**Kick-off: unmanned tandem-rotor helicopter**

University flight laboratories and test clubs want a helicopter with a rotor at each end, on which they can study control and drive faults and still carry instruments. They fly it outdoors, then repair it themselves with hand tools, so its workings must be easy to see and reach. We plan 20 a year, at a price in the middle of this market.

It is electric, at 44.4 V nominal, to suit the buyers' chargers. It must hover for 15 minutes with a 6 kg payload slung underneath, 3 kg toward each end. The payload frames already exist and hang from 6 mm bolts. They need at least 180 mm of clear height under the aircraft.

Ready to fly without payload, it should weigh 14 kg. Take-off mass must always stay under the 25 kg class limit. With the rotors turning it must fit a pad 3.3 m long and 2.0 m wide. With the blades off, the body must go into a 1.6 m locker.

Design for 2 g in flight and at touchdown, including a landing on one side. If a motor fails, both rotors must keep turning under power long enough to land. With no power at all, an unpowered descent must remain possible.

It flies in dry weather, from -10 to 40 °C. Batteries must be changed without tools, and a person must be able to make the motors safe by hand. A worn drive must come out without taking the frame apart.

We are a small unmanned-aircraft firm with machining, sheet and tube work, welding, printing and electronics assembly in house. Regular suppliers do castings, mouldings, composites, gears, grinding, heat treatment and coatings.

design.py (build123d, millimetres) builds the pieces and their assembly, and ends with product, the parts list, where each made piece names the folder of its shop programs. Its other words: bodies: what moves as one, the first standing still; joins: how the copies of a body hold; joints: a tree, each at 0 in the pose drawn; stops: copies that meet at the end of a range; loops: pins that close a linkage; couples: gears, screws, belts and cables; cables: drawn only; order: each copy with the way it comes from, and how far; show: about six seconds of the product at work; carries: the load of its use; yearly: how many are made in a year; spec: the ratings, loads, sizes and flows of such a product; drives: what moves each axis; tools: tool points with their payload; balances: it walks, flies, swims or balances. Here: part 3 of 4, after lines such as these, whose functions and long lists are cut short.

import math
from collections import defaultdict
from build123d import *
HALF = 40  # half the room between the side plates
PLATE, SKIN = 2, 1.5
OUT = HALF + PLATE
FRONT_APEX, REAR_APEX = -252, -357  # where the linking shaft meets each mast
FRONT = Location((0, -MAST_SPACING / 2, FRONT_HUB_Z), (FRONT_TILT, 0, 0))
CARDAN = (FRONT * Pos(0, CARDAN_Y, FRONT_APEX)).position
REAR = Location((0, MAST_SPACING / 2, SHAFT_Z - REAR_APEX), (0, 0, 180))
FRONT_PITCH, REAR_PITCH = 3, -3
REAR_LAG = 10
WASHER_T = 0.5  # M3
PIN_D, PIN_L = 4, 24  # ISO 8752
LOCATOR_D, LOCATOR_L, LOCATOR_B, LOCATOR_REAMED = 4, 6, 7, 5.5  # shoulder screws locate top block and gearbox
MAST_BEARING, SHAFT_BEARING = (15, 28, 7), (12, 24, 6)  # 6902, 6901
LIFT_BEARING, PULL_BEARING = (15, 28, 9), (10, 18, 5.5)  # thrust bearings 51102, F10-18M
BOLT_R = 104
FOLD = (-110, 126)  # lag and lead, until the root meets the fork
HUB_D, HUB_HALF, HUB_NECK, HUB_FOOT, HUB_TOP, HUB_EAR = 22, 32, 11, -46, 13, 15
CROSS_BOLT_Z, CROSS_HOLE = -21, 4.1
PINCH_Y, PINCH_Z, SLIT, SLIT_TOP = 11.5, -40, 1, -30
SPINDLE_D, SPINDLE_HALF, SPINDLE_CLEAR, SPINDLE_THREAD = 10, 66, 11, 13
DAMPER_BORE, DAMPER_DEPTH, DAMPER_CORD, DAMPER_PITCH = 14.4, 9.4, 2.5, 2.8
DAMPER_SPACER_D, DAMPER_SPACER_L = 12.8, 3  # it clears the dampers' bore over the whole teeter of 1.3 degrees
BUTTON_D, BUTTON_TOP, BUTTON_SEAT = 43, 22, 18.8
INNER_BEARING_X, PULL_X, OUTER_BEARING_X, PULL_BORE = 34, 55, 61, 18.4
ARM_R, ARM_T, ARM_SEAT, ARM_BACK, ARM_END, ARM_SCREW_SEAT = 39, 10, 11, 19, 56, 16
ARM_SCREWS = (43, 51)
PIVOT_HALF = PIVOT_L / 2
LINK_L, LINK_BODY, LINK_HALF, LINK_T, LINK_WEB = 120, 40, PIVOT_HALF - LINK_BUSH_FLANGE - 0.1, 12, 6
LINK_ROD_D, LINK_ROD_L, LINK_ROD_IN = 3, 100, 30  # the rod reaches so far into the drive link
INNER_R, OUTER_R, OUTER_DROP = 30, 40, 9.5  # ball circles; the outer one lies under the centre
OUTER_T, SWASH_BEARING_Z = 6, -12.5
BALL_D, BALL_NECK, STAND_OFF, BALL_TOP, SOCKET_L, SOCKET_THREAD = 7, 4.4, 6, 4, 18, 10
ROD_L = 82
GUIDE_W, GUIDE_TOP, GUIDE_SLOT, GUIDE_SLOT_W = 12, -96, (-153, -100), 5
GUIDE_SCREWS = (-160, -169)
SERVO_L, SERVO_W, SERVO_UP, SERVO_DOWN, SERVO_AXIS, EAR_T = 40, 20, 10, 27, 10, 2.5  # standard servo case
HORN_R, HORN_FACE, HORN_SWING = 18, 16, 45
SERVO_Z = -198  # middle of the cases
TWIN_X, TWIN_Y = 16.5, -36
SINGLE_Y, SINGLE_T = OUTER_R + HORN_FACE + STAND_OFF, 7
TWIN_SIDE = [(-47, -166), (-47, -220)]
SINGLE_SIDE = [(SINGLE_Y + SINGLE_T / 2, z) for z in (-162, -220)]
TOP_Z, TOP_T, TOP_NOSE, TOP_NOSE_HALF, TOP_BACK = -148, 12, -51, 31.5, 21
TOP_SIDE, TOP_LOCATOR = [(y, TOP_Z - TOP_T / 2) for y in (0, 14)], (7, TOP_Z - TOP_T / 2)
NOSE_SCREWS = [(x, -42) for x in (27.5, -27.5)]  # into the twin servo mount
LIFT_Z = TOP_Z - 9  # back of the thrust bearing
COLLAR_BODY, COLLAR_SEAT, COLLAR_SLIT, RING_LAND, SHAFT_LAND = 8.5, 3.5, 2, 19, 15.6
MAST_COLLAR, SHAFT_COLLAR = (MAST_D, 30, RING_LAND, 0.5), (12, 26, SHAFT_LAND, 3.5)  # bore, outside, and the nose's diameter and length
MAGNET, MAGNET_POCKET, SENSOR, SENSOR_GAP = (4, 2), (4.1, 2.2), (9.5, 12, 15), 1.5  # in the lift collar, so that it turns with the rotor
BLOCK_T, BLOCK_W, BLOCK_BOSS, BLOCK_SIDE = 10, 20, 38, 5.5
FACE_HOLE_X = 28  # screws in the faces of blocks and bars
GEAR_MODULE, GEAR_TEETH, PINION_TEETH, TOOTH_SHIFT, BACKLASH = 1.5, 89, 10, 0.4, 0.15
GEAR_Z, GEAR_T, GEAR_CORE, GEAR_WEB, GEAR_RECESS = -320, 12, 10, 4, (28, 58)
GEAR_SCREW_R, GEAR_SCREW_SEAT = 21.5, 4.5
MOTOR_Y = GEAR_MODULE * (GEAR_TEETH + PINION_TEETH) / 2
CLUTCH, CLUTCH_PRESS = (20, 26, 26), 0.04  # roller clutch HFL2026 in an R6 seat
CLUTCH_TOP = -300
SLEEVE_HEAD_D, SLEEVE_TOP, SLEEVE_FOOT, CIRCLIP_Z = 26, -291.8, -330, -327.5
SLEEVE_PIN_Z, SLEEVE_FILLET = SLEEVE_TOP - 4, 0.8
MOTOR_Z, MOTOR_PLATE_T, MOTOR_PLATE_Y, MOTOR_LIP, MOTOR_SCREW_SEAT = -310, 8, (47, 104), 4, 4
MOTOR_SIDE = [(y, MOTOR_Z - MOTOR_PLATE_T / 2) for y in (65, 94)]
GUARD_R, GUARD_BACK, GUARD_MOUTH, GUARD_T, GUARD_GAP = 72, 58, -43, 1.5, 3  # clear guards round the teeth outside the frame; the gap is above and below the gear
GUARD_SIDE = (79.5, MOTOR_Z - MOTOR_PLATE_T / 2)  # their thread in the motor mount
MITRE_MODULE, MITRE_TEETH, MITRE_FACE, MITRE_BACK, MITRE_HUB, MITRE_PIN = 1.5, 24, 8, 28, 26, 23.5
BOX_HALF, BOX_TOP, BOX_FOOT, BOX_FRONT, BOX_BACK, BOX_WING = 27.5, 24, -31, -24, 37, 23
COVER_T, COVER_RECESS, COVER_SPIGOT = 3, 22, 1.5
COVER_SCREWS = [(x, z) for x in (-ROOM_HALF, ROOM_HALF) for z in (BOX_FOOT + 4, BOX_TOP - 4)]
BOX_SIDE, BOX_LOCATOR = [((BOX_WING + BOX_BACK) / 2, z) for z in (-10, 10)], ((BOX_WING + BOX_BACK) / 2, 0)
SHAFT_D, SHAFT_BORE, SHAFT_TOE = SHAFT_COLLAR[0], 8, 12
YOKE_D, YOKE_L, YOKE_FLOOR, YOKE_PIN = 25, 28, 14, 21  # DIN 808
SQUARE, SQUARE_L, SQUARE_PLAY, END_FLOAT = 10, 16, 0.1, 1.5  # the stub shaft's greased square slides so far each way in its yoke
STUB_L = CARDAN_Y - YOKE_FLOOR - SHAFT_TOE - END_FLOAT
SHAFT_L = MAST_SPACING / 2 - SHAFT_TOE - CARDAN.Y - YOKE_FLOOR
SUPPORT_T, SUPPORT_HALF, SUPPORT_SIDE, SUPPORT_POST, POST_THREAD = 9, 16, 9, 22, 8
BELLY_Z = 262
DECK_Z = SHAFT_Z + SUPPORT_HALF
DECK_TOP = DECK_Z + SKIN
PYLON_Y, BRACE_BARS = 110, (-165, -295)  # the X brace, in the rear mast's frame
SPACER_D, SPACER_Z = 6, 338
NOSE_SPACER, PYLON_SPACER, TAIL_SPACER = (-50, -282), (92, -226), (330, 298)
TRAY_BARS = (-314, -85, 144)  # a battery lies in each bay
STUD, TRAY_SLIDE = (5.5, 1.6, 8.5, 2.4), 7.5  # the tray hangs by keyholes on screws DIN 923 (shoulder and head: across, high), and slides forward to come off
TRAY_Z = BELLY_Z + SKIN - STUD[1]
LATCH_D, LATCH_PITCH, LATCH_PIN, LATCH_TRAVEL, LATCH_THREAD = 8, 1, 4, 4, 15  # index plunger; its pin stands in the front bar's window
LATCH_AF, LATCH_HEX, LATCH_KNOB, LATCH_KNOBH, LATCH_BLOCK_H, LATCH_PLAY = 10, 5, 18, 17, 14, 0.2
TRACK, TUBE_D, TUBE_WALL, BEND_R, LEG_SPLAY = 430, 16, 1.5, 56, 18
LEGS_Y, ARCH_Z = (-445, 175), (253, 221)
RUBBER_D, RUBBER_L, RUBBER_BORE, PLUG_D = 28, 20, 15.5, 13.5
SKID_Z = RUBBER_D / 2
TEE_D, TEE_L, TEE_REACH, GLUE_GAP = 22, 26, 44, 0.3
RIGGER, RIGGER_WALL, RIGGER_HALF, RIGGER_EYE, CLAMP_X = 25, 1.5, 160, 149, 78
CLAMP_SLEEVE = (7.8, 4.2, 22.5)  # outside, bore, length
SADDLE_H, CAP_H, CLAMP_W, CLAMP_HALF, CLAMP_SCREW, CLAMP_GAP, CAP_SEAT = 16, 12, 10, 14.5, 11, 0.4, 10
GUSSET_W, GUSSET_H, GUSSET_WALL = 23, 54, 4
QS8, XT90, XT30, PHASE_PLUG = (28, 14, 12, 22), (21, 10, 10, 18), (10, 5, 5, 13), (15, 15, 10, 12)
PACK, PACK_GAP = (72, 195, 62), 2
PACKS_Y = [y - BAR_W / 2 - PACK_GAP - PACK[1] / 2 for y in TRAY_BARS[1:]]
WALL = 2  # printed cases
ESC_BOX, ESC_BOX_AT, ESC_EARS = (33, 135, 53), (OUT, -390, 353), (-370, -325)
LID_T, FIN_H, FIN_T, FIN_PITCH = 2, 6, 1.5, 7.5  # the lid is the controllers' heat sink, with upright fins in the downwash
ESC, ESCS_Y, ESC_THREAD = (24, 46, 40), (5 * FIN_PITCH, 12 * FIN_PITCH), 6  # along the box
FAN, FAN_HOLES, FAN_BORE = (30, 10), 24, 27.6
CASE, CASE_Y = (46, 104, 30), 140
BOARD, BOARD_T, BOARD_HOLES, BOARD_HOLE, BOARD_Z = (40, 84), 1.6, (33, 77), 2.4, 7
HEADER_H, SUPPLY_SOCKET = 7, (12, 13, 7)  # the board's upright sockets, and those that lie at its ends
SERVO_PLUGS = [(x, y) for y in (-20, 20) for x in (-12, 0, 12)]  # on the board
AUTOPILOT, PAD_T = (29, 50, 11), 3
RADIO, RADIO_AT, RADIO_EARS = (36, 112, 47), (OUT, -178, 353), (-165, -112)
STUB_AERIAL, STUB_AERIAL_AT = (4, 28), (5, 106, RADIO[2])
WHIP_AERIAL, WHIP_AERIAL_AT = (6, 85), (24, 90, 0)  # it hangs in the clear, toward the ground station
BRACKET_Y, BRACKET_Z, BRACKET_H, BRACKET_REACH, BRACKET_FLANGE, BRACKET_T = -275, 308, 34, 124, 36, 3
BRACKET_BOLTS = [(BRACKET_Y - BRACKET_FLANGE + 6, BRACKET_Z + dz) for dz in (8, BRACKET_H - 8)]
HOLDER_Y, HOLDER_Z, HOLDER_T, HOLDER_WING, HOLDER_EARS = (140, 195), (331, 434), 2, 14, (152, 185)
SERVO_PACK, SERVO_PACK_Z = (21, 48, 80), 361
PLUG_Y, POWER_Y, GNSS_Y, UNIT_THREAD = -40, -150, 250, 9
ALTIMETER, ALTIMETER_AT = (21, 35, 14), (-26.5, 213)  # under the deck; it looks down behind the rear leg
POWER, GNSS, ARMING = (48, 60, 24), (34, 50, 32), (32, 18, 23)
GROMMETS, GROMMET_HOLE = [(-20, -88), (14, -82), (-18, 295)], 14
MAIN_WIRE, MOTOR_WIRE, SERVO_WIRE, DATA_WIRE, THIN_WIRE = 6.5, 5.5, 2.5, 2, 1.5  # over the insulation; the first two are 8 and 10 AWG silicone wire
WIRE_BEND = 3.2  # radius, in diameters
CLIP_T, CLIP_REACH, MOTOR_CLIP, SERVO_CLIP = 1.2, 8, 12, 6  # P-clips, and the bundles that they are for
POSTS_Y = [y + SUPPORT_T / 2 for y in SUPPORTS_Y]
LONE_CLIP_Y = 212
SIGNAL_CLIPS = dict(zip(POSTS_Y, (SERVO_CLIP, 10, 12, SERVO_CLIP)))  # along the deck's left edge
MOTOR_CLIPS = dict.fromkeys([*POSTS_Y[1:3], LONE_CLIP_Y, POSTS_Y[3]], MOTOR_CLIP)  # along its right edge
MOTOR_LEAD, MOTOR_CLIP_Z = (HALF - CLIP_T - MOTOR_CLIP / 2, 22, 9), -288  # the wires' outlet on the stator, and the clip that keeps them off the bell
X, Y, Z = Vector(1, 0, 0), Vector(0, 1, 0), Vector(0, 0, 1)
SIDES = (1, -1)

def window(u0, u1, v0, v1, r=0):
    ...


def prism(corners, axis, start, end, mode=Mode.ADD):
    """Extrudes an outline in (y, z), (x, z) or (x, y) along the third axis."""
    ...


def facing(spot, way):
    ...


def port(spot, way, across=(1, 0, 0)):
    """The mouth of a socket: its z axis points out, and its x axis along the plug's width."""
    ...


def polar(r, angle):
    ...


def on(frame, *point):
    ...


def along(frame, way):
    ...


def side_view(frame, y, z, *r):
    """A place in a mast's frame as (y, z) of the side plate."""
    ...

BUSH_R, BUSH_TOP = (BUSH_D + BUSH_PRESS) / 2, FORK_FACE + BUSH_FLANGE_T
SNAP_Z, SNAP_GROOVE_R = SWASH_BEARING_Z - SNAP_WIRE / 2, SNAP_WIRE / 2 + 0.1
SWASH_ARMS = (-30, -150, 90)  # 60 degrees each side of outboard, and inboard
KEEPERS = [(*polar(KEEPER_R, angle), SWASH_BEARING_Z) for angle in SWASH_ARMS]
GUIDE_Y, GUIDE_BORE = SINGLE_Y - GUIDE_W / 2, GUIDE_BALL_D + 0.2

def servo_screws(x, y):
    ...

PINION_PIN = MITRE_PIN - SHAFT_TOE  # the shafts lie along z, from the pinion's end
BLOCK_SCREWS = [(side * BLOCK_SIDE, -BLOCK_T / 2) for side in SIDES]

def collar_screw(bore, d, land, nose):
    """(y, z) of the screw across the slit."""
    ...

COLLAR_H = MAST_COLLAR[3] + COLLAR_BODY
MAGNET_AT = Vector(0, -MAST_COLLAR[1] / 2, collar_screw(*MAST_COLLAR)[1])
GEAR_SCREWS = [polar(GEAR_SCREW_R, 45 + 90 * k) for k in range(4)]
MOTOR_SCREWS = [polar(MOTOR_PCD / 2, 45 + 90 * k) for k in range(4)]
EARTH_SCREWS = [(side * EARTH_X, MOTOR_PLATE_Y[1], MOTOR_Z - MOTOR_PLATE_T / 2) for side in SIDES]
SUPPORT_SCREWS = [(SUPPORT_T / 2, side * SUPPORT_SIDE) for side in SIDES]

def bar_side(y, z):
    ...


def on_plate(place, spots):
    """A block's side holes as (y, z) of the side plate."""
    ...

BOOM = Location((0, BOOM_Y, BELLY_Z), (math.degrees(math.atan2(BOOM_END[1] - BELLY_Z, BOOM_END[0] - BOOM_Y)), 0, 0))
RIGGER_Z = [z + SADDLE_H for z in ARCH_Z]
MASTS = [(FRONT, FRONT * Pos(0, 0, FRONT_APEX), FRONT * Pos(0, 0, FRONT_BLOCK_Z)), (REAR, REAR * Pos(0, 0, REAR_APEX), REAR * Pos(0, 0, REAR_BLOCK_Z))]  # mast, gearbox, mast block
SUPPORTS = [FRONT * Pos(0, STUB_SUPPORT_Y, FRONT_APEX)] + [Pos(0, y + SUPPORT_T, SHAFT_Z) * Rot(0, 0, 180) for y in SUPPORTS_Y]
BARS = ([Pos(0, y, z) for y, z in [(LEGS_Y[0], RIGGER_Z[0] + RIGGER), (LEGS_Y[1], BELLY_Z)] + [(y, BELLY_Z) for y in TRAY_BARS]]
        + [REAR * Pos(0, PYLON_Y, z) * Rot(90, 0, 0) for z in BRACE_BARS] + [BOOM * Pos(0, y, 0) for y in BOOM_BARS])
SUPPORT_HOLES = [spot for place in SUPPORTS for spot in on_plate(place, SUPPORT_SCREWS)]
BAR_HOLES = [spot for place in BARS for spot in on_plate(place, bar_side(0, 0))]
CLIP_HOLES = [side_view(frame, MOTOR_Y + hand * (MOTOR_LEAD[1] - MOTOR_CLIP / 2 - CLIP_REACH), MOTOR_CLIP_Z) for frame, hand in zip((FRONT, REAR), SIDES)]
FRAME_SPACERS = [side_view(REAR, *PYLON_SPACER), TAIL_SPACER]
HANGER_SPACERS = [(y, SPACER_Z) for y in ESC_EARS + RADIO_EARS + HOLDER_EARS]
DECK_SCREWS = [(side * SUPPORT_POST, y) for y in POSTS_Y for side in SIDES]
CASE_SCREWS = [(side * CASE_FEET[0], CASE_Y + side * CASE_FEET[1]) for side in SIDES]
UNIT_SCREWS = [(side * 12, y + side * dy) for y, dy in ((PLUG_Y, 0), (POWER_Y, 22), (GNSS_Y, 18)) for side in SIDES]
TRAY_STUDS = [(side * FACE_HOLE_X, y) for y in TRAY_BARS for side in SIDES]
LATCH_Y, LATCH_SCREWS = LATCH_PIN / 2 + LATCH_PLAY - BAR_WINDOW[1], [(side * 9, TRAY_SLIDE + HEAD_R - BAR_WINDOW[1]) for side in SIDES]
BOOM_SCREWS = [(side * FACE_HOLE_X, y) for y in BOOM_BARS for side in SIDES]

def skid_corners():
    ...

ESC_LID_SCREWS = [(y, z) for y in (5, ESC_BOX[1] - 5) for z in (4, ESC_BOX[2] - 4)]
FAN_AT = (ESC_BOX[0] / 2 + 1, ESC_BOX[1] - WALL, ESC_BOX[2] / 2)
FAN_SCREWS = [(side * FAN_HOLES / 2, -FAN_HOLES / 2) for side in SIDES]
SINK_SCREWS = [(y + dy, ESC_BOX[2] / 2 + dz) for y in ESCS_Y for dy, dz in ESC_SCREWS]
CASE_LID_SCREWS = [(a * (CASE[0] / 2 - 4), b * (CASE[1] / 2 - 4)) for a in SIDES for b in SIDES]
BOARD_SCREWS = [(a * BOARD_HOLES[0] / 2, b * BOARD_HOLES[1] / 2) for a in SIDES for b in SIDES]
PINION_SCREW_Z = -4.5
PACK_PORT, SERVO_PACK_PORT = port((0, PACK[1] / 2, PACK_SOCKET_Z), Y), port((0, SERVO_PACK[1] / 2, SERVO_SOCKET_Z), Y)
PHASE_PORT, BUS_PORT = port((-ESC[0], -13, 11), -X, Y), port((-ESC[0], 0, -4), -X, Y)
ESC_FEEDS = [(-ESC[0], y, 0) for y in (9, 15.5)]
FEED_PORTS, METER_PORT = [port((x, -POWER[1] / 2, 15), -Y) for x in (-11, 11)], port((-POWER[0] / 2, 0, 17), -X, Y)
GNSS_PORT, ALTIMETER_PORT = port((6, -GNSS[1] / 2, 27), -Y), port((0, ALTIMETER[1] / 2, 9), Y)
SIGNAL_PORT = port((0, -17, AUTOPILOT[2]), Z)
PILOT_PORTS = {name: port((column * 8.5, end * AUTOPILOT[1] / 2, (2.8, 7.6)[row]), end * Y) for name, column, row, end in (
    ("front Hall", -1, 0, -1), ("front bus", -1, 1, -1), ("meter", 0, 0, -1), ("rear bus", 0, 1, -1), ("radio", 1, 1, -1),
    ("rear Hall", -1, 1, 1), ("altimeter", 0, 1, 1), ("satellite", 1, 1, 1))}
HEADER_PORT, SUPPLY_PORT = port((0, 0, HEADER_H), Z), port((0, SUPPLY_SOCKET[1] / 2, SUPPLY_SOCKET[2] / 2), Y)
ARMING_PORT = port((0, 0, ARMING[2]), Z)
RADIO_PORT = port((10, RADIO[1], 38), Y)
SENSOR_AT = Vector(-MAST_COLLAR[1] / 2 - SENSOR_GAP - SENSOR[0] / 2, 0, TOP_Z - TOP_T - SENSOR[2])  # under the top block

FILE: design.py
def make_hall_sensor():
    with BuildPart() as sensor:
        prism(window(-SENSOR[0] / 2, SENSOR[0] / 2, -SENSOR[1] / 2, SENSOR[1] / 2, 1), "z", 0, SENSOR[2])
    return sensor.part


# ---------------------------------------------------------------- where each copy sits, and how it gets there
WORLD = Location()
PLACES, BODIES = defaultdict(list), defaultdict(list, frame=[])
JOINS, JOINTS, STOPS, LOOPS, COUPLES, DRIVES, CABLES = [], [], [], [], [], [], []


def put(piece, place, body="frame"):
    PLACES[piece].append(place)
    BODIES[body].append(f"{piece}-{len(PLACES[piece])}")
    return BODIES[body][-1]


def copies(piece, shape):
    return [place * shape for place in PLACES[piece]]


def step(names, way=None, travel=60, **more):
    names = [names] if isinstance(names, str) else list(names)
    return {"put": names, **({"from": way, "travel": travel} if way else {}), **more}


def group(name, steps, way, travel, **more):
    return [{"group": name, "steps": steps}, step("@" + name, way, travel, **more)]


def fasten(piece, frame, way, spots, body="frame"):
    """Screws or nuts that bear on the spots and come in from way. Every screw in a metal thread gets medium threadlocker, except the gear guards' patch screws."""
    return step([put(piece, frame * facing(spot, way), body) for spot in spots], along(frame, way), 45)


def join(how, first, *others):
    JOINS.extend([first, other, how] for other in others)


def joint(name, kind, base, frame, at=(0, 0, 0), axis=Z, **more):
    JOINTS.append({"name": name, "type": kind, "on": base, "moves": name, "at": on(frame, *at), "axis": along(frame, axis), **more})


def bearing(name, place, inner_body, outer_body="frame"):
    return put(name + " inner ring", place, inner_body), put(name + " outer ring", place, outer_body)


def pin(frame, spot, way, body, *through):
    name = put("Spring pin", frame * facing(spot, way) * Pos(0, 0, PIN_L / 2), body)
    join("press", name, *through)
    return step(name, along(frame, way), 40)


def side_screws(piece, side, spots, under=0):
    return fasten(piece, WORLD, X * side, [(side * (OUT + under), y, z) for y, z in spots])


def both_sides(spots, piece="Cap screw M3x8", under=0):
    return [side_screws(piece, side, spots, under) for side in SIDES]


def plug_in(piece, holder, *ports, body="frame"):
    """Plugs that go in from one side; they hold by their contact springs."""
    plugs = [put(piece, place, body) for place in ports]
    join("press", holder, *plugs)
    return step(plugs, along(ports[0], Z), 15)


def aimed(origin, x, z):
    """A place whose z axis is z and whose x axis lies as near to x as it can."""
    z = z.normalized()
    return Plane(origin=origin, x_dir=x - z * x.dot(z), z_dir=z).location


def swash_height(pitch):
    y, z = polar(ARM_R, pitch)
    return z - math.sqrt(LINK_L ** 2 - (y - INNER_R) ** 2)


def horn_angle(axis, outward, dy, ball):
    """How far the horn stands above level when its rod reaches the swashplate's ball."""
    dx, dz = (ball.X - axis.X) * outward, ball.Z - axis.Z
    span = math.hypot(dx, dz)
    return math.degrees(math.atan2(dz, dx) - math.acos((HORN_R ** 2 + span ** 2 + dy ** 2 - ROD_L ** 2) / (2 * HORN_R * span)))


def fit_blade(end, k, head, hand, pitch, lag, inner):
    """One side of a head: dampers, grip with its bearings, drive link and blade. hand is 1 if the rotor turns anticlockwise."""
    rotor, grip_body, link_body, blade_body = f"{end} rotor", f"{end} pitch {k}", f"{end} link {k}", f"{end} fold {k}"
    pitched = head * Rot(hand * pitch, 0, 0)
    side = pitched * Rot(90 - 90 * hand, 0, 0)  # the clockwise rotor has the same pieces, turned over
    out = along(head, X)

    def at(x):
        return head * facing((x, 0, 0), X)

    steps = [step(put("Damper ring", at(HUB_HALF - DAMPER_DEPTH + DAMPER_PITCH * (n + 0.5)), rotor), out) for n in range(3)]
    steps.append(step(put("Damper spacer", at(INNER_BEARING_X - DAMPER_SPACER_L), rotor), out))
    grip, arm = put("Grip", side, grip_body), put("Pitch arm", side, grip_body)
    inboard, outboard = (bearing("Grip bearing", at(x), rotor, grip_body) for x in (INNER_BEARING_X, OUTER_BEARING_X))
    race = put("Grip thrust race", at(PULL_X), grip_body), put("Grip thrust cage", at(PULL_X), rotor)
    join("glue", grip, inboard[1])
    steps += group(grip_body, [step(grip), step(inboard, -out), step(arm, along(side, Y)),
                               fasten("Cap screw M3x10", side, Y, [(x, ARM_SCREW_SEAT, 0) for x in ARM_SCREWS], grip_body)], out, 60)
    steps += [step(race, out, 70), step(put("Shim", at(PULL_X + PULL_BEARING[2]), rotor), out, 70), step(outboard, out, 70),
              step(put("Washer M6", at(SPINDLE_HALF), rotor), out, 70), fasten("Cap screw M6x12", head, X, [(SPINDLE_HALF + 1.6, 0, 0)], rotor) | {"travel": 70}]
    for turn in (0, 180):  # the bearings pass through the fork before its bushes are pressed in
        place = pitched * Pos(BOLT_R, 0, 0) * Rot(turn, 0, 0)
        bush = put("Fork bush", place, grip_body)
        join("press", grip, bush)
        steps.append(step(bush, along(place, Z), 20))
    joint(grip_body, "hinge", rotor, head, (OUTER_BEARING_X, 0, 0), X * hand, range=[-11 - pitch, 20 - pitch])

    pivot, ball_at = on(side, 0, ARM_R, 0), on(head, 0, hand * INNER_R, swash_height(pitch))
    hung, radial = aimed(pivot, out, pivot - ball_at), along(head, Y * hand)
    link = put("Drive link", hung, link_body)
    bushes = [put("Link bush", hung * facing((s * LINK_HALF, 0, 0), s * X), link_body) for s in SIDES]
    join("press", link, *bushes)
    rod = put("Link rod", hung * Pos(0, 0, LINK_ROD_IN - LINK_BODY), link_body)
    join("glue", link, rod)
    eye = put("Ball link socket", aimed(ball_at, radial, ball_at - pivot), link_body), put("Ball link ball", facing(ball_at, radial), inner)
    down = along(hung, -Z)
    linking = group(link_body, [step(link), step(bushes[0], out, 20), step(bushes[1], -out, 20), step(rod, down, 40), step(eye, down, 20)], radial, 60)
    linking.append(fasten("Cap screw M3x16", WORLD, radial, [ball_at + radial * BALL_TOP], inner))
    hinging = fasten("Pivot screw", hung, -X, [(PIVOT_HALF, 0, 0)], grip_body)
    joint(link_body, "hinge", grip_body, hung, axis=X)
    LOOPS.append({"between": [link_body, inner], "type": "ball", "at": ball_at, "axis": radial})

    root = pitched * Pos(BOLT_R, 0, 0) * Rot(0, 0, lag) * Rot(90 - 90 * hand, 0, 0)
    blade = put("Blade", root, blade_body)
    blading = [step(blade, out), fasten("Blade bolt", pitched, Z, [(BOLT_R, 0, BUSH_TOP)], grip_body), fasten("Lock nut M5", pitched, -Z, [(BOLT_R, 0, -BUSH_TOP)], grip_body)]
    joint(blade_body, "hinge", grip_body, pitched, (BOLT_R, 0, 0), range=sorted(hand * angle - lag for angle in FOLD), holds_by=[blade, grip])
    return steps, linking, hinging, blading


SERVOS = [(TWIN_X, TWIN_Y, 1, 1), (-TWIN_X, TWIN_Y, 1, -1), (HORN_R, SINGLE_Y, -1, -1)]  # x, y, the way the output faces along y, the way the horn points along x
HORN_POSE = {}

def fit_servo(end, k, frame, pitch, outer):
    """A servo with its horn and its rod up to the swashplate."""
    x, y, faces, outward = SERVOS[k - 1]
    horn_body, rod_body = f"{end} servo {k}", f"{end} rod {k}"
    axis = Vector(x, y, SERVO_Z - SERVO_L / 2 + SERVO_AXIS)
    radial = Vector(*polar(1, SWASH_ARMS[k - 1]))
    top = radial * OUTER_R + Z * (swash_height(pitch) - OUTER_DROP)
    ball_y = y + faces * (HORN_FACE + STAND_OFF)
    angle = HORN_POSE[horn_body] = horn_angle(axis, outward, top.Y - ball_y, top)
    reach, rise = polar(HORN_R, angle)
    low = Vector(x + outward * reach, ball_y, axis.Z + rise)
    unit = put("Servo case", frame * aimed(axis, -Z, Y * faces)), put("Servo output", frame * aimed(axis, low - axis, Y * faces), horn_body)
    upper = put("Ball link socket", frame * aimed(top, radial, top - low), rod_body), put("Ball link ball", frame * facing(top, radial), outer)
    lower = put("Ball link socket", frame * aimed(low, Y, low - top), rod_body), put("Ball link ball", frame * facing(low, Y * faces), horn_body)
    rod = put("Servo rod", frame * aimed(top, X, top - low) * Pos(0, 0, 1 + SOCKET_THREAD - SOCKET_L - 2), rod_body)
    up, ahead = along(frame, (top - low).normalized()), along(frame, Y * faces)
    steps = [step(unit, ahead), fasten("Cap screw M3x8", frame, Y * faces, servo_screws(x, y + faces * EAR_T))]
    steps += group(rod_body, [step(rod), step(upper, up, 20), step(lower, -up, 20)], ahead, 60)
    steps.append(fasten("Cap screw M3x16", frame, Y * faces, [low + Y * faces * BALL_TOP], horn_body))
    joint(horn_body, "hinge", "frame", frame, axis + Y * faces * SERVO_UP, Y * -outward, range=[-HORN_SWING - angle, HORN_SWING - angle])
    joint(rod_body, "ball", horn_body, frame, low, Y * faces, range=[-20, 20])
    LOOPS.append({"between": [rod_body, outer], "type": "ball", "at": on(frame, *top), "axis": along(frame, radial)})
    DRIVES.append({"joint": horn_body, "by": list(unit), "rated": 1.1, "peak": 3.2, "speed": 500})  # at 7.4 V and more
    return steps, fasten("Guide pin" if k == 3 else "Cap screw M3x16", frame, radial, [top + radial * BALL_TOP], outer)


def fit_collar(piece, size, place, body, shaft_name):
    ring = put(piece, place, body)
    join("clamp", ring, shaft_name)
    return ring, fasten("Cap screw M3x10", place, X, [(COLLAR_SEAT, *collar_screw(*size))], body)


def shaft_place(box_frame):
    return box_frame * aimed((0, SHAFT_TOE, 0), Z, Y) * Rot(0, 0, 180 / MITRE_TEETH)  # a gap faces the mast gear's tooth


def fit_shaft(name, length, box_frame):
    """A shaft with its mitre pinion, pushed in through the open gearbox. Pinion and collar hold the box's bearing between them."""
    body, place, inboard = name.lower(), shaft_place(box_frame), along(box_frame, Y)
    pinion, shaft = put("Shaft mitre gear", place * Pos(0, 0, -SHAFT_TOE) * Rot(180, 0, 90), body), put(name, place, body)
    ring, screw = fit_collar("Shaft collar", SHAFT_COLLAR, box_frame * facing((0, MITRE_BACK + SHAFT_BEARING[2], 0), Y), body, shaft)
    steps = group(body, [step(shaft), step(pinion, -inboard, 30), pin(place, (0, 0, PINION_PIN), X, body, pinion, shaft)], -inboard, length + 60)
    return pinion, steps + [step(ring, inboard, length), screw]


def fit_motor(end, frame, hand):
    """The motor on its mount, turned so that its wires leave on the aircraft's right."""
    body, up, inboard = f"{end} motor", along(frame, Z), along(frame, Y)
    seat_place = frame * Pos(0, MOTOR_Y, MOTOR_Z)
    meshed = seat_place * Rot(0, 0, 90 + 180 / PINION_TEETH)  # a gap faces the main gear's tooth
    motor = put("Motor stator", seat_place * Rot(0, 0, 90 - 90 * hand)), put("Motor rotor", meshed, body)
    pinion = put("Pinion", meshed, body)
    steps = [step(motor), step(pinion, -up, 30), fasten("Set screw M4x4", meshed, X, [(6.5, 0, PINION_SCREW_Z)], body), step(put("Motor mount", frame), -up, 40),
             fasten("Cap screw M4x10", seat_place, -Z, [(x, y, -MOTOR_SCREW_SEAT) for x, y in MOTOR_SCREWS]), fasten("Brass screw M3x6", frame, Y, EARTH_SCREWS)]
    joint(body, "hinge", "frame", seat_place, (0, 0, 20), Z * hand)
    DRIVES.append({"joint": f"{end} rotor", "by": list(motor), "rated": 12, "peak": 16, "speed": 8400})  # the peak is set by the controller
    return pinion, group(f"{end} motor mount", steps, X, 100) + [side_screws("Cap screw M3x8", -1, on_plate(frame, MOTOR_SIDE))]


def fit_mast(end, frame, box_frame, block_place, hand, azimuth, pitch, lag, shaft_piece, shaft_length):
    """All that belongs to one mast. Gives its steps by stage of assembly, and the copies that others refer to."""
    rotor, slide, inner, outer = (f"{end} {word}" for word in ("rotor", "collective", "cyclic", "swash ring"))
    up, inboard = along(frame, Z), along(frame, Y)
    mast_name = put(f"{end.title()} mast", frame, rotor)
    joint(rotor, "hinge", "frame", frame, (0, 0, TOP_Z - 3), Z * hand)

    # motor and servos
    pinion, blocks = fit_motor(end, frame, hand)
    twin, single, guide = put("Twin servo mount", frame), put("Single servo mount", frame), put("Swash guide", frame)
    servos = [fit_servo(end, k, frame, pitch, outer) for k in (1, 2, 3)]
    blocks += group(f"{end} single servo", [step(single), step(guide, -inboard, 20), fasten("Cap screw M3x16", frame, -Y, [(0, SINGLE_Y - GUIDE_W, z) for z in GUIDE_SCREWS])] + servos[2][0], X, 100)
    blocks.append(side_screws("Cap screw M3x8", -1, on_plate(frame, SINGLE_SIDE)))

    # The mast unit is built on the bench, upward from the gearbox, so that each piece lies on the one before.
    top, block, box = put("Top block", frame), put("Mast block", block_place), put("Gearbox", box_frame)
    rings = [bearing("Mast bearing", place * Pos(0, 0, z - MAST_BEARING[2]), rotor) for place, z in ((frame, TOP_Z), (block_place, 0), (box_frame, BOX_FOOT))]
    box_ring = bearing("Shaft bearing", box_frame * facing((0, MITRE_BACK, 0), Y), shaft_piece.lower())
    lift_place = frame * facing((0, 0, LIFT_Z), -Z)
    lift = put("Lift bearing race", lift_place), put("Lift bearing cage", lift_place, rotor), put("Lift bearing washer", lift_place, rotor)
    for holder, ring in zip((top, block, box), rings):
        join("glue", holder, ring[1])
    join("glue", box, box_ring[1])
    join("press", mast_name, lift[2], *[ring[0] for ring in rings])  # masts and shafts are h6, a push fit in their rings
    join("press", f"{shaft_piece}-1", box_ring[0])  # a push fit
    shaft_pinion, shafting = fit_shaft(shaft_piece, shaft_length, box_frame)
    mitre = put("Mast mitre gear", box_frame, rotor)
    unit = [step(box), step(rings[2], -up, 20), step(box_ring, -inboard, 70), *shafting,
            step(put("Mast spacer", box_frame * Pos(0, 0, BOX_FOOT), rotor), path=[up * 4, inboard * -100]), step(mitre, -inboard, 100), step(mast_name, up, 160),
            pin(box_frame, (0, 0, -MITRE_PIN), -Y, rotor, mitre, mast_name), fasten("Set screw M6x6", box_frame, Y, [(0, BOX_BACK, -MITRE_PIN)]),
            step(put("Gearbox cover", box_frame), -inboard), fasten("Button screw M3x8", box_frame, -Y, [(x, BOX_FRONT - COVER_T, z) for x, z in COVER_SCREWS])]

    # The clutch lets gear and hub fall behind the mast when the motor stops; here it is locked, as under power
    # Its stamped end is up on the anticlockwise front mast, and down on the clockwise rear one.
    gear, hub, sleeve = put("Main gear", frame * Rot(0, 0, 90), rotor), put("Gear hub", frame, rotor), put("Freewheel sleeve", frame, rotor)
    clutch = put("Roller clutch", frame * Pos(0, 0, CLUTCH_TOP - CLUTCH[2] / 2) * Rot(90 - 90 * hand, 0, 0) * Pos(0, 0, -CLUTCH[2] / 2), rotor)
    circlip = put("Circlip", frame * Pos(0, 0, CIRCLIP_Z + 0.05), rotor)
    join("press", hub, clutch)
    join("snap", circlip, sleeve)
    COUPLES.append({"follows": f"{end} motor", "drive": rotor, "ratio": -GEAR_TEETH / PINION_TEETH, "between": [pinion, gear]})
    way, travel = (-up, 80) if end == "front" else (up, 340)  # the front gear and block lie under the gearbox
    unit += group(f"{end} main gear", [step(hub), step(clutch, up, 40), step(gear, -up, 20), fasten("Cap screw M3x10", frame, -Z, [(x, y, GEAR_Z - GEAR_SCREW_SEAT) for x, y in GEAR_SCREWS], rotor),
                                       step(sleeve, up, 50), step(circlip, -up, 10)], way, travel)
    unit.append(pin(frame, (0, 0, SLEEVE_PIN_Z), -Y, rotor, sleeve, mast_name))
    if end == "front":
        unit.append(step(put("Mast spacer", block_place, rotor), way, travel))
    unit += group(f"{end} mast block", [step(block), step(rings[1], up, 20)], way, travel)
    collar_place = frame * Pos(0, 0, LIFT_Z - LIFT_BEARING[2] - COLLAR_H)
    lift_collar, *tightening = fit_collar("Mast collar", MAST_COLLAR, collar_place, rotor, mast_name)
    if end == "rear":
        foot_collar, foot_screw = fit_collar("Mast collar", MAST_COLLAR, block_place * Rot(0, 0, -90), rotor, mast_name)
        unit.append(step(foot_collar, up, travel))
        tightening.insert(0, foot_screw)
    magnet, sensor = put("Magnet", collar_place * facing(MAGNET_AT + Y * MAGNET_POCKET[1], -Y), rotor), put("Hall sensor", frame * Pos(SENSOR_AT))
    join("glue", lift_collar, magnet)
    join("glue", top, sensor)
    unit += group(f"{end} lift collar", [step(lift_collar), step(magnet, -inboard, 10)], up, 180) + [step(lift, up, 180)]
    unit += group(f"{end} top block", [step(top), step(rings[0], up, 20), step(sensor, -up, 20)], up, 180)

    # It slides in between the plates, shaft first, and comes out the same way for a new gear. The mast block is tightened last.
    masting = group(f"{end} mast unit", unit, -inboard, shaft_length + 90)
    masting += both_sides([side_view(frame, *TOP_LOCATOR), side_view(box_frame, *BOX_LOCATOR)], "Locating screw", -LOCATOR_L)
    masting += both_sides(on_plate(frame, TOP_SIDE) + on_plate(box_frame, BOX_SIDE)) + both_sides(on_plate(block_place, BLOCK_SCREWS)) + tightening
    masting += group(f"{end} twin servos", [step(twin)] + servos[0][0] + servos[1][0], -inboard, 80)
    masting += [fasten("Cap screw M3x12", frame, Z, [(x, y, TOP_Z) for x, y in NOSE_SCREWS])] + both_sides(on_plate(frame, TWIN_SIDE))
    nose_spacer = side_view(frame, *NOSE_SPACER)
    masting.append(step(put("Frame spacer", Pos(0, *nose_spacer)), -inboard, 30))
    masting += [step(put(f"{word} gear guard", frame), along(frame, X * s), 90) for word, s in zip(("Right", "Left"), SIDES)]
    masting += both_sides([nose_spacer, side_view(frame, *GUARD_SIDE)], "Patch screw M3x10", GUARD_T)

    # swashplate
    head, centre = frame * Rot(0, 0, azimuth), Pos(0, 0, swash_height(pitch))
    inner_ring, outer_ring = put("Swash inner ring", head * centre, inner), put("Swash outer ring", frame * centre, outer)
    sphere = put("Swash ball", head * centre, slide), put("Swash race", head * centre, inner)
    swash_rings = bearing("Swash bearing", frame * centre * Pos(0, 0, SWASH_BEARING_Z), inner, outer)
    join("glue", inner_ring, sphere[1], swash_rings[0])
    join("glue", outer_ring, swash_rings[1])
    snap_ring = put("Snap ring", head * centre * Pos(0, 0, SNAP_Z), inner)
    join("snap", snap_ring, inner_ring)
    keeping = [fasten("Washer M3", frame * centre, -Z, KEEPERS, outer), fasten("Button screw M3x6", frame * centre, -Z, [(x, y, z - WASHER_T) for x, y, z in KEEPERS], outer)]
    joint(slide, "slide", rotor, frame * centre, range=[-127 - swash_height(pitch), -107 - swash_height(pitch)])
    joint(inner, "ball", slide, frame * centre, range=[-12, 12])
    joint(outer, "hinge", inner, frame * centre, (0, 0, SWASH_BEARING_Z + 2))
    runner, runner_at = f"{end} guide", (0, GUIDE_Y, -OUTER_DROP)
    guide_ball = put("Guide ball", frame * centre * facing(runner_at, Y), runner)
    joint(runner, "slide", outer, frame * centre, runner_at, Y, range=[-3, 5])
    LOOPS.append({"between": ["frame", runner], "type": "slot", "at": on(frame * centre, *runner_at), "axis": inboard, "along": up})

    rotor_hub, spindle, button = put("Rotor hub", head, rotor), put("Spindle", head, rotor), put("Head button", head, rotor)
    join("clamp", rotor_hub, mast_name)
    sides = [fit_blade(end, k + 1, head * Rot(0, 0, 180 * k), hand, pitch, lag, inner) for k in range(2)]
    swashing = [step(outer_ring), step(swash_rings, -up, 20), *keeping, step(inner_ring, up, 20), step(snap_ring, -up, 10), step(sphere, up, 20)] + sides[0][1] + sides[1][1]
    heading = group(f"{end} swashplate", swashing, up, 130) + [step(guide_ball, up, 50)] + [servo[1] for servo in servos]
    heading += group(f"{end} head", [step(rotor_hub), step(button, up, 20), fasten("Cap screw M3x12", head, Z, [(0, 0, BUTTON_SEAT)], rotor), *sides[0][0][:3],
                                     step(spindle, along(head, -X), 150), *sides[0][0][3:], *sides[1][0]], up, 60)
    heading += [fasten("Cap screw M4x30", head, X, [(HUB_NECK, 0, CROSS_BOLT_Z)], rotor), fasten("Lock nut M4", head, -X, [(-HUB_NECK, 0, CROSS_BOLT_Z)], rotor)]
    heading += [fasten("Cap screw M3x20", head, X * s, [(s * HUB_NECK, s * PINCH_Y, PINCH_Z)], rotor) for s in SIDES] + [side[2] for side in sides]
    return {"blocks": blocks, "mast": masting, "head": heading, "blades": sides[0][3] + sides[1][3], "mitre": mitre, "pinion": shaft_pinion}


def fit_support(place, shaft_piece):
    """The dowels put its bearing on the shaft's line; its screws stay snug until the shaft is through, and it has turned square to it."""
    support, ring = put("Shaft support", place), bearing("Shaft bearing", place * facing((0, 0, 0), Y), shaft_piece.lower())
    dowels = [put("Dowel pin", place * facing((side * OUT, SUPPORT_T / 2, 0), -side * X)) for side in SIDES]
    join("glue", support, ring[1])
    join("press", support, *dowels)
    join("press", f"{shaft_piece}-1", ring[0])  # a light push fit, which creeps as the frame grows
    steps = [step(support), step(ring, along(place, -Y), 20)] + [step(dowel, along(place, X * side), 15) for dowel, side in zip(dowels, SIDES)]
    return group(support.lower().replace("-", " "), steps, X, 100) + [side_screws("Cap screw M3x8", -1, on_plate(place, SUPPORT_SCREWS))]


def fit_landing_gear():
    steps, tees = [], {1: [], -1: []}
    for name, y, arch, rigger_z in zip(("Front leg", "Rear leg"), LEGS_Y, ARCH_Z, RIGGER_Z):
        station = Pos(0, y, 0)
        leg = put(name, station)
        saddles, caps = ([put(piece, Pos(side * CLAMP_X, y, arch)) for side in SIDES] for piece in ("Leg saddle", "Leg cap"))
        join("clamp", leg, *saddles, *caps)
        steps += [step(put("Outrigger", Pos(0, y, rigger_z + RIGGER / 2)), -Z),
                  fasten("Cap screw M4x10", station, -Z, [(side * FACE_HOLE_X, 0, rigger_z + RIGGER - RIGGER_WALL) for side in SIDES]),
                  step([put("Clamp sleeve", Pos(side * CLAMP_X, y, rigger_z + RIGGER_WALL)) for side in SIDES], Z, 40),
                  step(saddles, -Z), fasten("Cap screw M4x30", station, Z, [(side * CLAMP_X, 0, rigger_z + RIGGER_WALL + CLAMP_SLEEVE[2]) for side in SIDES]),
                  step(leg, -Z), step(caps, -Z), fasten("Cap screw M3x16", station, -Z, [(a * CLAMP_X, b * CLAMP_SCREW, arch - CAP_SEAT) for a in SIDES for b in SIDES])]
        for side in SIDES:
            place = Location((side * TRACK / 2, y, SKID_Z), (0, -side * LEG_SPLAY, 0))
            tees[side].append(put("Leg joint", place))
            join("glue", leg, tees[side][-1])
            steps.append(step(tees[side][-1], along(place, -Z)))
    for side in SIDES:
        place, (tail, knee, tip) = Pos(side * TRACK / 2, 0, SKID_Z), skid_corners()
        skid = put("Skid", place)
        rubbers = [put("Skid rubber", place * facing((0, y + way * (TEE_L / 2 + RUBBER_L), 0), Y * -way)) for y, way in zip(LEGS_Y, (-1, 1))]
        plugs = [put("Skid plug", place * facing(end, end - knee)) for end in (tip, tail)]
        join("glue", skid, *tees[side])
        join("press", skid, *rubbers, *plugs)
        steps += group(f"skid {side}", [step(skid), step(rubbers[0], Y, 760), step(plugs[0], (tip - knee).normalized(), 20)], -Y, 760)
        steps += [step(rubbers[1], Y), step(plugs[1], Y, 20)]
    return steps


DECK = Pos(0, 0, DECK_TOP)
POWER_AT, ARMING_AT, GNSS_AT, CASE_AT = (DECK * Pos(0, y, 0) for y in (POWER_Y, PLUG_Y, GNSS_Y, CASE_Y))
BOARD_AT, LID_AT = CASE_AT * Pos(0, 0, BOARD_Z + BOARD_T), CASE_AT * Pos(0, 0, CASE[2] + WALL)
SUPPLIES_AT = [BOARD_AT * Rot(0, 0, turn) * Pos(0, (BOARD[1] - SUPPLY_SOCKET[1]) / 2, 0) for turn in (180, 0)]  # regulator, battery
PILOT_AT, ALTIMETER_PLACE = LID_AT * Pos(0, 0, PAD_T), Pos(*ALTIMETER_AT, DECK_Z) * Rot(0, 180, 0)
ESCS_AT = [Pos(*ESC_BOX_AT) * Pos(ESC_BOX[0], y, ESC_BOX[2] / 2) for y in ESCS_Y]
SERVO_PACK_AT = Pos(OUT + HOLDER_T + SERVO_PACK[0] / 2, sum(HOLDER_Y) / 2 + 2, SERVO_PACK_Z)
PACKS_AT = [Pos(0, y, TRAY_Z) * Rot(0, 0, turn) for y, turn in zip(PACKS_Y, (180, 0))]
STUB_POST = SUPPORTS[0] * Pos(-SUPPORT_POST, SUPPORT_T / 2, SUPPORT_HALF)


def clip_place(post, side, d):
    """A P-clip whose screw stands at the post's origin, and whose cable lies to this side of it."""
    return post * Rot(0, 0, 90 + 90 * side) * Pos(-d / 2 - CLIP_REACH, 0, 0)


def fit_clip(post, side, d, fastener="Button screw M3x10"):
    return [step(put(f"Cable clip {d}", clip_place(post, side, d)), along(post, Z), 20), fasten("Washer M3", post, Z, [(0, 0, 2 * CLIP_T)]), fasten(fastener, post, Z, [(0, 0, 2 * CLIP_T + WASHER_T)])]


def fit_avionics():
    board, lid, pad, pilot = put("Servo board", CASE_AT * Pos(0, 0, BOARD_Z)), put("Avionics lid", CASE_AT), put("Damping pad", LID_AT), put("Autopilot", PILOT_AT)
    places = [("Servo", BOARD_AT * Pos(x, y, 0), HEADER_PORT) for x, y in SERVO_PLUGS] + [("Link", BOARD_AT, HEADER_PORT)] + [("Supply", place, SUPPLY_PORT) for place in SUPPLIES_AT]
    headers = [put(f"{kind} socket", place) for kind, place, _ in places]
    join("solder", board, *headers)
    join("glue", pad, lid, pilot)
    steps = group("servo board", [step(board), step(headers, Z, 15)], Z, 60) + [fasten("Tapping screw 2.2x6.5", BOARD_AT, Z, [(x, y, 0) for x, y in BOARD_SCREWS])]
    steps += [plug_in(f"{kind} plug", header, place * mouth) for header, (kind, place, mouth) in zip(headers, places)]
    steps += [step(lid, Z), fasten("Tapping screw 2.9x9.5", LID_AT, Z, [(x, y, 0) for x, y in CASE_LID_SCREWS]), step(pad, Z), step(pilot, Z), plug_in("Signal plug", pilot, PILOT_AT * SIGNAL_PORT)]
    return steps + [plug_in("Data plug", pilot, *[PILOT_AT * place for place in PILOT_PORTS.values() if place.position.Y * end > 0]) for end in SIDES]


def fit_deck():
    deck, grommets = put("Deck", Pos(0, 0, DECK_Z)), [put("Grommet", Pos(x, y, DECK_Z)) for x, y in GROMMETS]
    socket, module, receiver, altimeter = put("Arming socket", ARMING_AT), put("Power module", POWER_AT), put("Satellite receiver", GNSS_AT), put("Laser altimeter", ALTIMETER_PLACE)
    join("glue", deck, altimeter)  # foam tape
    join("snap", deck, *grommets)
    steps = [step(deck), step(grommets, Z, 15), *fit_clip(DECK * Pos(SUPPORT_POST, LONE_CLIP_Y, 0), 1, MOTOR_CLIP), fasten("Lock nut M3", WORLD, -Z, [(SUPPORT_POST, LONE_CLIP_Y, DECK_Z)]),
             step(altimeter, -Z, 20), step([socket, module, receiver, put("Avionics case", CASE_AT)], Z),
             fasten("Button screw M3x8", WORLD, -Z, [(x, y, DECK_Z) for x, y in UNIT_SCREWS]), fasten("Tapping screw 2.9x6.5", WORLD, -Z, [(x, y, DECK_Z) for x, y in CASE_SCREWS]),
             *fit_avionics(), plug_in("Feed plug", module, *[POWER_AT * place for place in FEED_PORTS]), plug_in("Data plug", module, POWER_AT * METER_PORT),
             plug_in("Data plug", receiver, GNSS_AT * GNSS_PORT), plug_in("Data plug", altimeter, ALTIMETER_PLACE * ALTIMETER_PORT), plug_in("Arming plug", socket, ARMING_AT * ARMING_PORT)]
    clipped = {(side * SUPPORT_POST, y): (side, d) for side, clips in ((-1, SIGNAL_CLIPS), (1, MOTOR_CLIPS)) for y, d in clips.items() if y in POSTS_Y}
    steps = group("deck", steps, Z, 80) + [fasten("Button screw M3x8", DECK, Z, [(x, y, 0) for x, y in DECK_SCREWS if (x, y) not in clipped])]
    for (x, y), (side, d) in clipped.items():
        steps += fit_clip(DECK * Pos(x, y, 0), side, d)
    return steps


def fit_right_side():
    corner = Pos(*ESC_BOX_AT)
    fan, lid_face = corner * Pos(*FAN_AT), ESC_BOX[0] + LID_T
    controllers = [put("Motor controller", place) for place in ESCS_AT]  # on heat paste
    sink = group("heat sink", [step(put("Controller lid", corner)), step(controllers, -X), fasten("Button screw M3x6", corner, X, [(lid_face, y, z) for y, z in SINK_SCREWS])], X, 60)
    steps = group("controller box", [step(put("Controller box", corner)), step(put("Fan", fan), X), fasten("Cap screw M3x16", fan, Y, [(x, WALL, z) for x, z in FAN_SCREWS]),
                                     fasten("Lock nut M3", fan, -Y, [(x, -FAN[1], z) for x, z in FAN_SCREWS]), *sink,
                                     fasten("Tapping screw 2.9x9.5", corner, X, [(lid_face, y, z) for y, z in ESC_LID_SCREWS])], X, 60)
    steps.append(side_screws("Cap screw M3x12", 1, HANGER_SPACERS[:2], 4))
    for controller, place in zip(controllers, ESCS_AT):
        steps += [plug_in("Phase plug", controller, place * PHASE_PORT), plug_in("Data plug", controller, place * BUS_PORT)]
    radio_place = Pos(*RADIO_AT)
    radio = put("Radio", radio_place)
    steps += [step([radio, put("Radio lid", radio_place)], X), side_screws("Cap screw M3x10", 1, HANGER_SPACERS[2:4], 2), plug_in("Data plug", radio, radio_place * RADIO_PORT),
              fasten("Stub aerial", radio_place, Z, [STUB_AERIAL_AT]), fasten("Whip aerial", radio_place, -Z, [WHIP_AERIAL_AT])]
    holder, pack = put("Pack holder", WORLD), put("Servo battery", SERVO_PACK_AT)
    join("glue", holder, pack)  # hook-and-loop tape
    return steps + [step(holder, X), side_screws("Cap screw M3x10", 1, HANGER_SPACERS[4:], HOLDER_T), step(pack, X), plug_in("Supply plug", pack, SERVO_PACK_AT * SERVO_PACK_PORT)]


def fit_batteries(front_bar):
    """The packs' sockets face away from each other. With the plugs out and the latch pulled, the tray slides forward and comes off its studs with both packs."""
    station = Pos(0, TRAY_BARS[0], TRAY_Z)
    tray, packs = put("Battery tray", Pos(0, 0, TRAY_Z), "tray"), [put("Flight battery", place, "tray") for place in PACKS_AT]
    straps = [put("Battery strap", Pos(0, y, TRAY_Z), "tray") for y in PACKS_Y]
    stops = fasten("Cap screw M3x8", station, Z, [(x, y, 0) for x, y in LATCH_SCREWS], "tray")
    latch_place = station * facing((0, LATCH_Y, -SKIN - LATCH_BLOCK_H), -Z)
    latch = put("Latch body", latch_place, "tray"), put("Latch plunger", latch_place, "tray latch")
    loading = [step(tray), step(put("Latch block", station * Pos(0, 0, -SKIN), "tray"), -Z, 20), stops, step(packs, Z), step(straps, in_place="tied")]
    steps = [fasten("Tray stud", WORLD, -Z, [(x, y, BELLY_Z) for x, y in TRAY_STUDS]), *group("batteries", loading, None, None, path=[Y * -TRAY_SLIDE, Z * -90]), step(latch, -Z, 40)]
    for strap, pack, place, past_bars in zip(straps, packs, PACKS_AT, (48, 72)):
        plug = put("Battery plug", place * PACK_PORT, "tray")
        join("tie", strap, pack, tray)  # it closes by hook and loop
        join("press", pack, plug)  # contact springs
        steps.append(step(plug, path=[along(place, Y) * past_bars, Z * -90]))
    joint("tray", "slide", "frame", station, (FACE_HOLE_X, 0, -SKIN / 2), -Y, range=[0, TRAY_SLIDE], after={"tray latch": LATCH_TRAVEL}, holds_by=[latch[1], front_bar])
    joint("tray latch", "slide", "tray", latch_place, range=[0, LATCH_TRAVEL], holds_by=list(latch))
    STOPS.extend({"joint": "tray", "at": at, "between": [stops["put"][0], front_bar]} for at in (0, TRAY_SLIDE))
    return steps

def fit_aircraft():
    left, right = put("Side plate", Pos(-OUT, 0, 0)), put("Side plate", Pos(HALF, 0, 0))
    front = fit_mast("front", *MASTS[0], 1, 90, FRONT_PITCH, 0, "Stub shaft", STUB_L)
    rear = fit_mast("rear", *MASTS[1], -1, 0, REAR_PITCH, REAR_LAG, "Linking shaft", SHAFT_L)

    # the frame; each block is screwed to the left plate as soon as it stands on it
    order = [step(left)] + front["blocks"] + rear["blocks"]
    for place in SUPPORTS:
        order += fit_support(place, "Stub shaft" if place is SUPPORTS[0] else "Linking shaft")
    bars = [put("Cross bar", place) for place in BARS]
    for bar, place in zip(bars[1:], BARS[1:]):
        order += [step(bar, X, 100), side_screws("Cap screw M3x8", -1, on_plate(place, bar_side(0, 0)))]
    for spot in FRAME_SPACERS + HANGER_SPACERS:
        order += [step(put("Frame spacer", Pos(0, *spot)), X, 100), side_screws("Cap screw M3x8", -1, [spot])]
    plating = [step(right), step(put("Side bracket", WORLD), X), side_screws("Cap screw M3x12", 1, BRACKET_BOLTS, BRACKET_T), fasten("Lock nut M3", WORLD, -X, [(HALF, y, z) for y, z in BRACKET_BOLTS])]
    for (frame, _, _), spot, hand in zip(MASTS, CLIP_HOLES, SIDES):
        plating += [side_screws("Cap screw M3x10", 1, [spot]), *fit_clip(port((HALF, *spot), -X, along(frame, Y * hand)), 1, MOTOR_CLIP, "Lock nut M3")]
    order += group("right plate", plating, X, 40)
    mounts = [spot for frame in (FRONT, REAR) for spot in on_plate(frame, MOTOR_SIDE + SINGLE_SIDE)]
    order += [side_screws("Cap screw M3x8", 1, mounts + SUPPORT_HOLES + BAR_HOLES[2:] + FRAME_SPACERS), step(bars[0], -Z, 60)]
    for side in SIDES:
        order += [step(put("Gusset", BARS[0] * Pos(side * OUT, 0, 0) * Rot(0, 0, 90 - 90 * side)), X * side), side_screws("Cap screw M3x12", side, BAR_HOLES[:2], GUSSET_WALL)]

    # The link between the rotors. Its yoke is pinned with the masts' cross holes at right angles.
    near, far = shaft_place(MASTS[0][1]) * Pos(0, 0, STUB_L + END_FLOAT + YOKE_FLOOR), shaft_place(MASTS[1][1]) * Pos(0, 0, SHAFT_L + YOKE_FLOOR)
    first = along(near, X)
    second = first.cross(Y).normalized()
    cardan = put("Driving yoke", near, "sliding yoke"), put("Cardan cross", aimed(CARDAN, first, second), "cardan cross"), put("Driven yoke", far, "linking shaft")
    order += front["mast"] + [step(cardan, path=[along(FRONT, Y) * 16, Z * 80])] + rear["mast"] + [pin(far, (0, 0, -YOKE_PIN), X, "linking shaft", cardan[2], "Linking shaft-1")]
    joint("stub shaft", "hinge", "frame", FRONT, (0, MITRE_BACK + 3, FRONT_APEX), Y)
    joint("sliding yoke", "slide", "stub shaft", near, (0, 0, -YOKE_PIN), range=[-END_FLOAT, END_FLOAT])
    joint("cardan cross", "hinge", "sliding yoke", WORLD, CARDAN, first)
    joint("linking shaft", "hinge", "frame", REAR, (0, MITRE_BACK + 3, REAR_APEX), -Y)
    LOOPS.extend({"between": ["cardan cross", "linking shaft"], "at": CARDAN + second * 9.5 * ear, "axis": second} for ear in SIDES)
    COUPLES.append({"follows": "stub shaft", "drive": "front rotor", "ratio": 1, "between": [front["pinion"], front["mitre"]]})
    COUPLES.append({"follows": "rear rotor", "drive": "linking shaft", "ratio": 1, "between": [rear["mitre"], rear["pinion"]]})

    under = MASTS[0][2] * Pos(0, 0, -BLOCK_T)
    order += front["head"] + rear["head"] + fit_clip(STUB_POST, -1, SERVO_CLIP)
    order += [step(put("Nose plate", under), along(FRONT, -Z)), fasten("Button screw M3x8", under, -Z, [(side * FACE_HOLE_X, 0, -SKIN) for side in SIDES]),
              step(put("Boom plate", BOOM), along(BOOM, -Z)), fasten("Button screw M4x10", BOOM, -Z, [(x, y, -SKIN) for x, y in BOOM_SCREWS]),
              step(put("Pylon brace", REAR), -Y), fasten("Button screw M4x10", REAR, Y, [(side * FACE_HOLE_X, PYLON_Y + SKIN, z) for side in SIDES for z in BRACE_BARS])]
    return order + fit_landing_gear() + fit_deck() + fit_right_side() + fit_batteries(bars[2]) + front["blades"] + rear["blades"]


ORDER = fit_aircraft()


# ---------------------------------------------------------------- wiring
# Rails:
#   44.4 V, 50 A in hover, 90 A at rated torque, 120 A for seconds: two 6S packs in series > 8 AWG, 150 A plugs > arming plug > power module (current sensor,
#       a 60 A fuse for each controller, 5 A for its regulator) > 10 AWG > two motor controllers, 45 A each at rated torque, 60 A at the peak.
#   8 V, 2 A in hover, 5 A in manoeuvres, 16 A for a moment: the module's regulator > an ideal diode on the servo board > a resettable fuse for each of the six servos,
#       and one for the autopilot, which passes it on to the radio. The servo battery, 7.2 V at most, lies behind an ideal diode of its own and gives nothing until the regulator fails.
#       The autopilot reads both voltages and reports them by radio.
#   5 V: the autopilot's regulator > satellite receiver, altimeter and Hall sensors, 0.3 A; the rear motor's controller > fan, 0.14 A.
# Speed: the autopilot is the only governor. It reads the masts' Hall sensors, asks the same torque of both controllers over their CAN leads, and reads their currents back.
# Servos: three-core leads to J1 to J6 of the servo board. Sensors, power module and radio: the autopilot's sockets. A lead with several cores is one cable here
# Stop: the radio's motor cut shuts both controllers, and the servos stay powered. Once the rotors stand still, pulling the arming plug makes the motors safe.
RED, DARK, GREY, YELLOW = "red rubber", "black rubber", "grey rubber", "#d9b81c rubber"


def rounded(radius, corners):
    """Places and directions along a way through these corners."""
    points = [Vector(c) for c in corners]
    ways = [(b - a).normalized() for a, b in zip(points, points[1:])]
    through = [(points[0], ways[0])]
    for p, before, after in zip(points[1:], ways, ways[1:]):
        reach = max(radius * math.tan(math.radians(before.get_angle(after)) / 2), 2)
        if (p - before * reach - through[-1][0]).dot(before) > 1:
            through.append((p - before * reach, before))
        through.append((p + after * reach, after))
    if (points[-1] - through[-1][0]).dot(ways[-1]) < 1:
        through.pop()
    return through + [(points[-1], ways[-1])]


def cable(d, finish, *corners, on_tray=False):
    """on_tray: what lies on the packs goes with them."""
    CABLES.append({"d": d, "finish": finish, "through": [["tray" if on_tray and p.Z < SPACER_Z else "frame", p, way] for p, way in rounded(WIRE_BEND * d, corners)]})


def phases(*corners):
    """A motor's three wires, laid together."""
    r = (MOTOR_CLIP - MOTOR_WIRE) / 2
    through = rounded(WIRE_BEND * MOTOR_WIRE + r, corners)
    for k, finish in enumerate((YELLOW, RED, DARK)):
        offset, last, wire = Vector(0, *polar(r, 90 + 120 * k)), through[0][1], []
        for p, way in through:
            if last.cross(way).length > 1e-6:
                offset = offset.rotate(Axis((0, 0, 0), last.cross(way)), last.get_angle(way))
            wire.append(["frame", p + offset, way])
            last = way
        CABLES.append({"d": MOTOR_WIRE, "finish": finish, "through": wire})


def out_of(place, plug, run, across=0):
    """The first two corners of a lead that leaves a plug."""
    return [on(place, across, 0, plug[3] + along_it) for along_it in (0, run)]


def through_clip(centre, lane, way=1):
    """Two corners of a lead that lies at this radius and angle in its bundle."""
    x, z = polar(*lane)
    return [on(centre, x, way * y, z) for y in (-8, 8)]


def clip_centre(post, side, d):
    return post * Pos(side * (d / 2 + CLIP_REACH), 0, CLIP_T + d / 2)


def in_loom(lane, *posts, way=1):
    return [p for k in posts for p in through_clip(clip_centre(DECK * Pos(-SUPPORT_POST, POSTS_Y[k], 0), -1, SIGNAL_CLIPS[POSTS_Y[k]]), lane, way)]


def wire_power():
    over, level = TRAY_Z + PACK[2] + MAIN_WIRE, DECK_TOP + 17
    (left, left_y), (right, right_y) = GROMMETS[:2]
    module_back, arming_front = POWER_Y + POWER[1] / 2, PLUG_Y - ARMING[1] / 2

    def from_pack(k, across):
        """Out of the plug and back over the pack; this loop is the slack for pulling it."""
        start, turn = out_of(PACKS_AT[k] * PACK_PORT, QS8, WIRE_BEND * MAIN_WIRE, across)
        return [start, turn, (turn.X, turn.Y, over)]

    plus, minus = -QS8[0] / 4, QS8[0] / 4
    cable(MAIN_WIRE, RED, *from_pack(0, plus), (right, right_y, over), (right, right_y, level), (8, arming_front, level), on_tray=True)
    cable(MAIN_WIRE, RED, (-8, arming_front, level), (-8, module_back, level))
    cable(MAIN_WIRE, DARK, *from_pack(0, minus), (-31, -230, over), (-31, 40, over), *from_pack(1, plus)[::-1], on_tray=True)
    cable(MAIN_WIRE, DARK, *from_pack(1, minus), (left, left_y, over), (left, left_y, level), (-18, module_back, level), on_tray=True)
    for controller, socket in zip(ESCS_AT, FEED_PORTS):
        for feed, across, finish in zip(ESC_FEEDS, (-5.5, 5.5), (DARK, RED)):
            start, (end, rise) = on(controller, *feed), out_of(POWER_AT * socket, XT90, 10, across)
            cable(MOTOR_WIRE, finish, start, (end.X, start.Y, start.Z), (end.X, rise.Y - 26, start.Z), rise, end)
    x, y, z = MOTOR_LEAD
    front, rear = (out_of(controller * PHASE_PORT, PHASE_PLUG, 24) for controller in ESCS_AT)
    phases(*front, on(FRONT, x, MOTOR_Y + y, -218), on(FRONT, x, MOTOR_Y + y, MOTOR_Z + z))
    lane = clip_centre(DECK * Pos(SUPPORT_POST, 0, 0), 1, MOTOR_CLIP)
    phases(*rear, rear[1] + Y * 27, on(lane, 0, -232, 0), on(lane, 0, 415, 0), on(REAR, -17.5, 145, -243), on(REAR, -x, MOTOR_Y - y, -243), on(REAR, -x, MOTOR_Y - y, MOTOR_Z + z))
    start, end = on(ESCS_AT[1], -5, ESC[1] / 2, -13), Vector(ESC_BOX_AT) + FAN_AT + (-13.5, -FAN[1], 6.5)
    cable(THIN_WIRE, DARK, start, start + Y * 5, end - Y * 5, end)
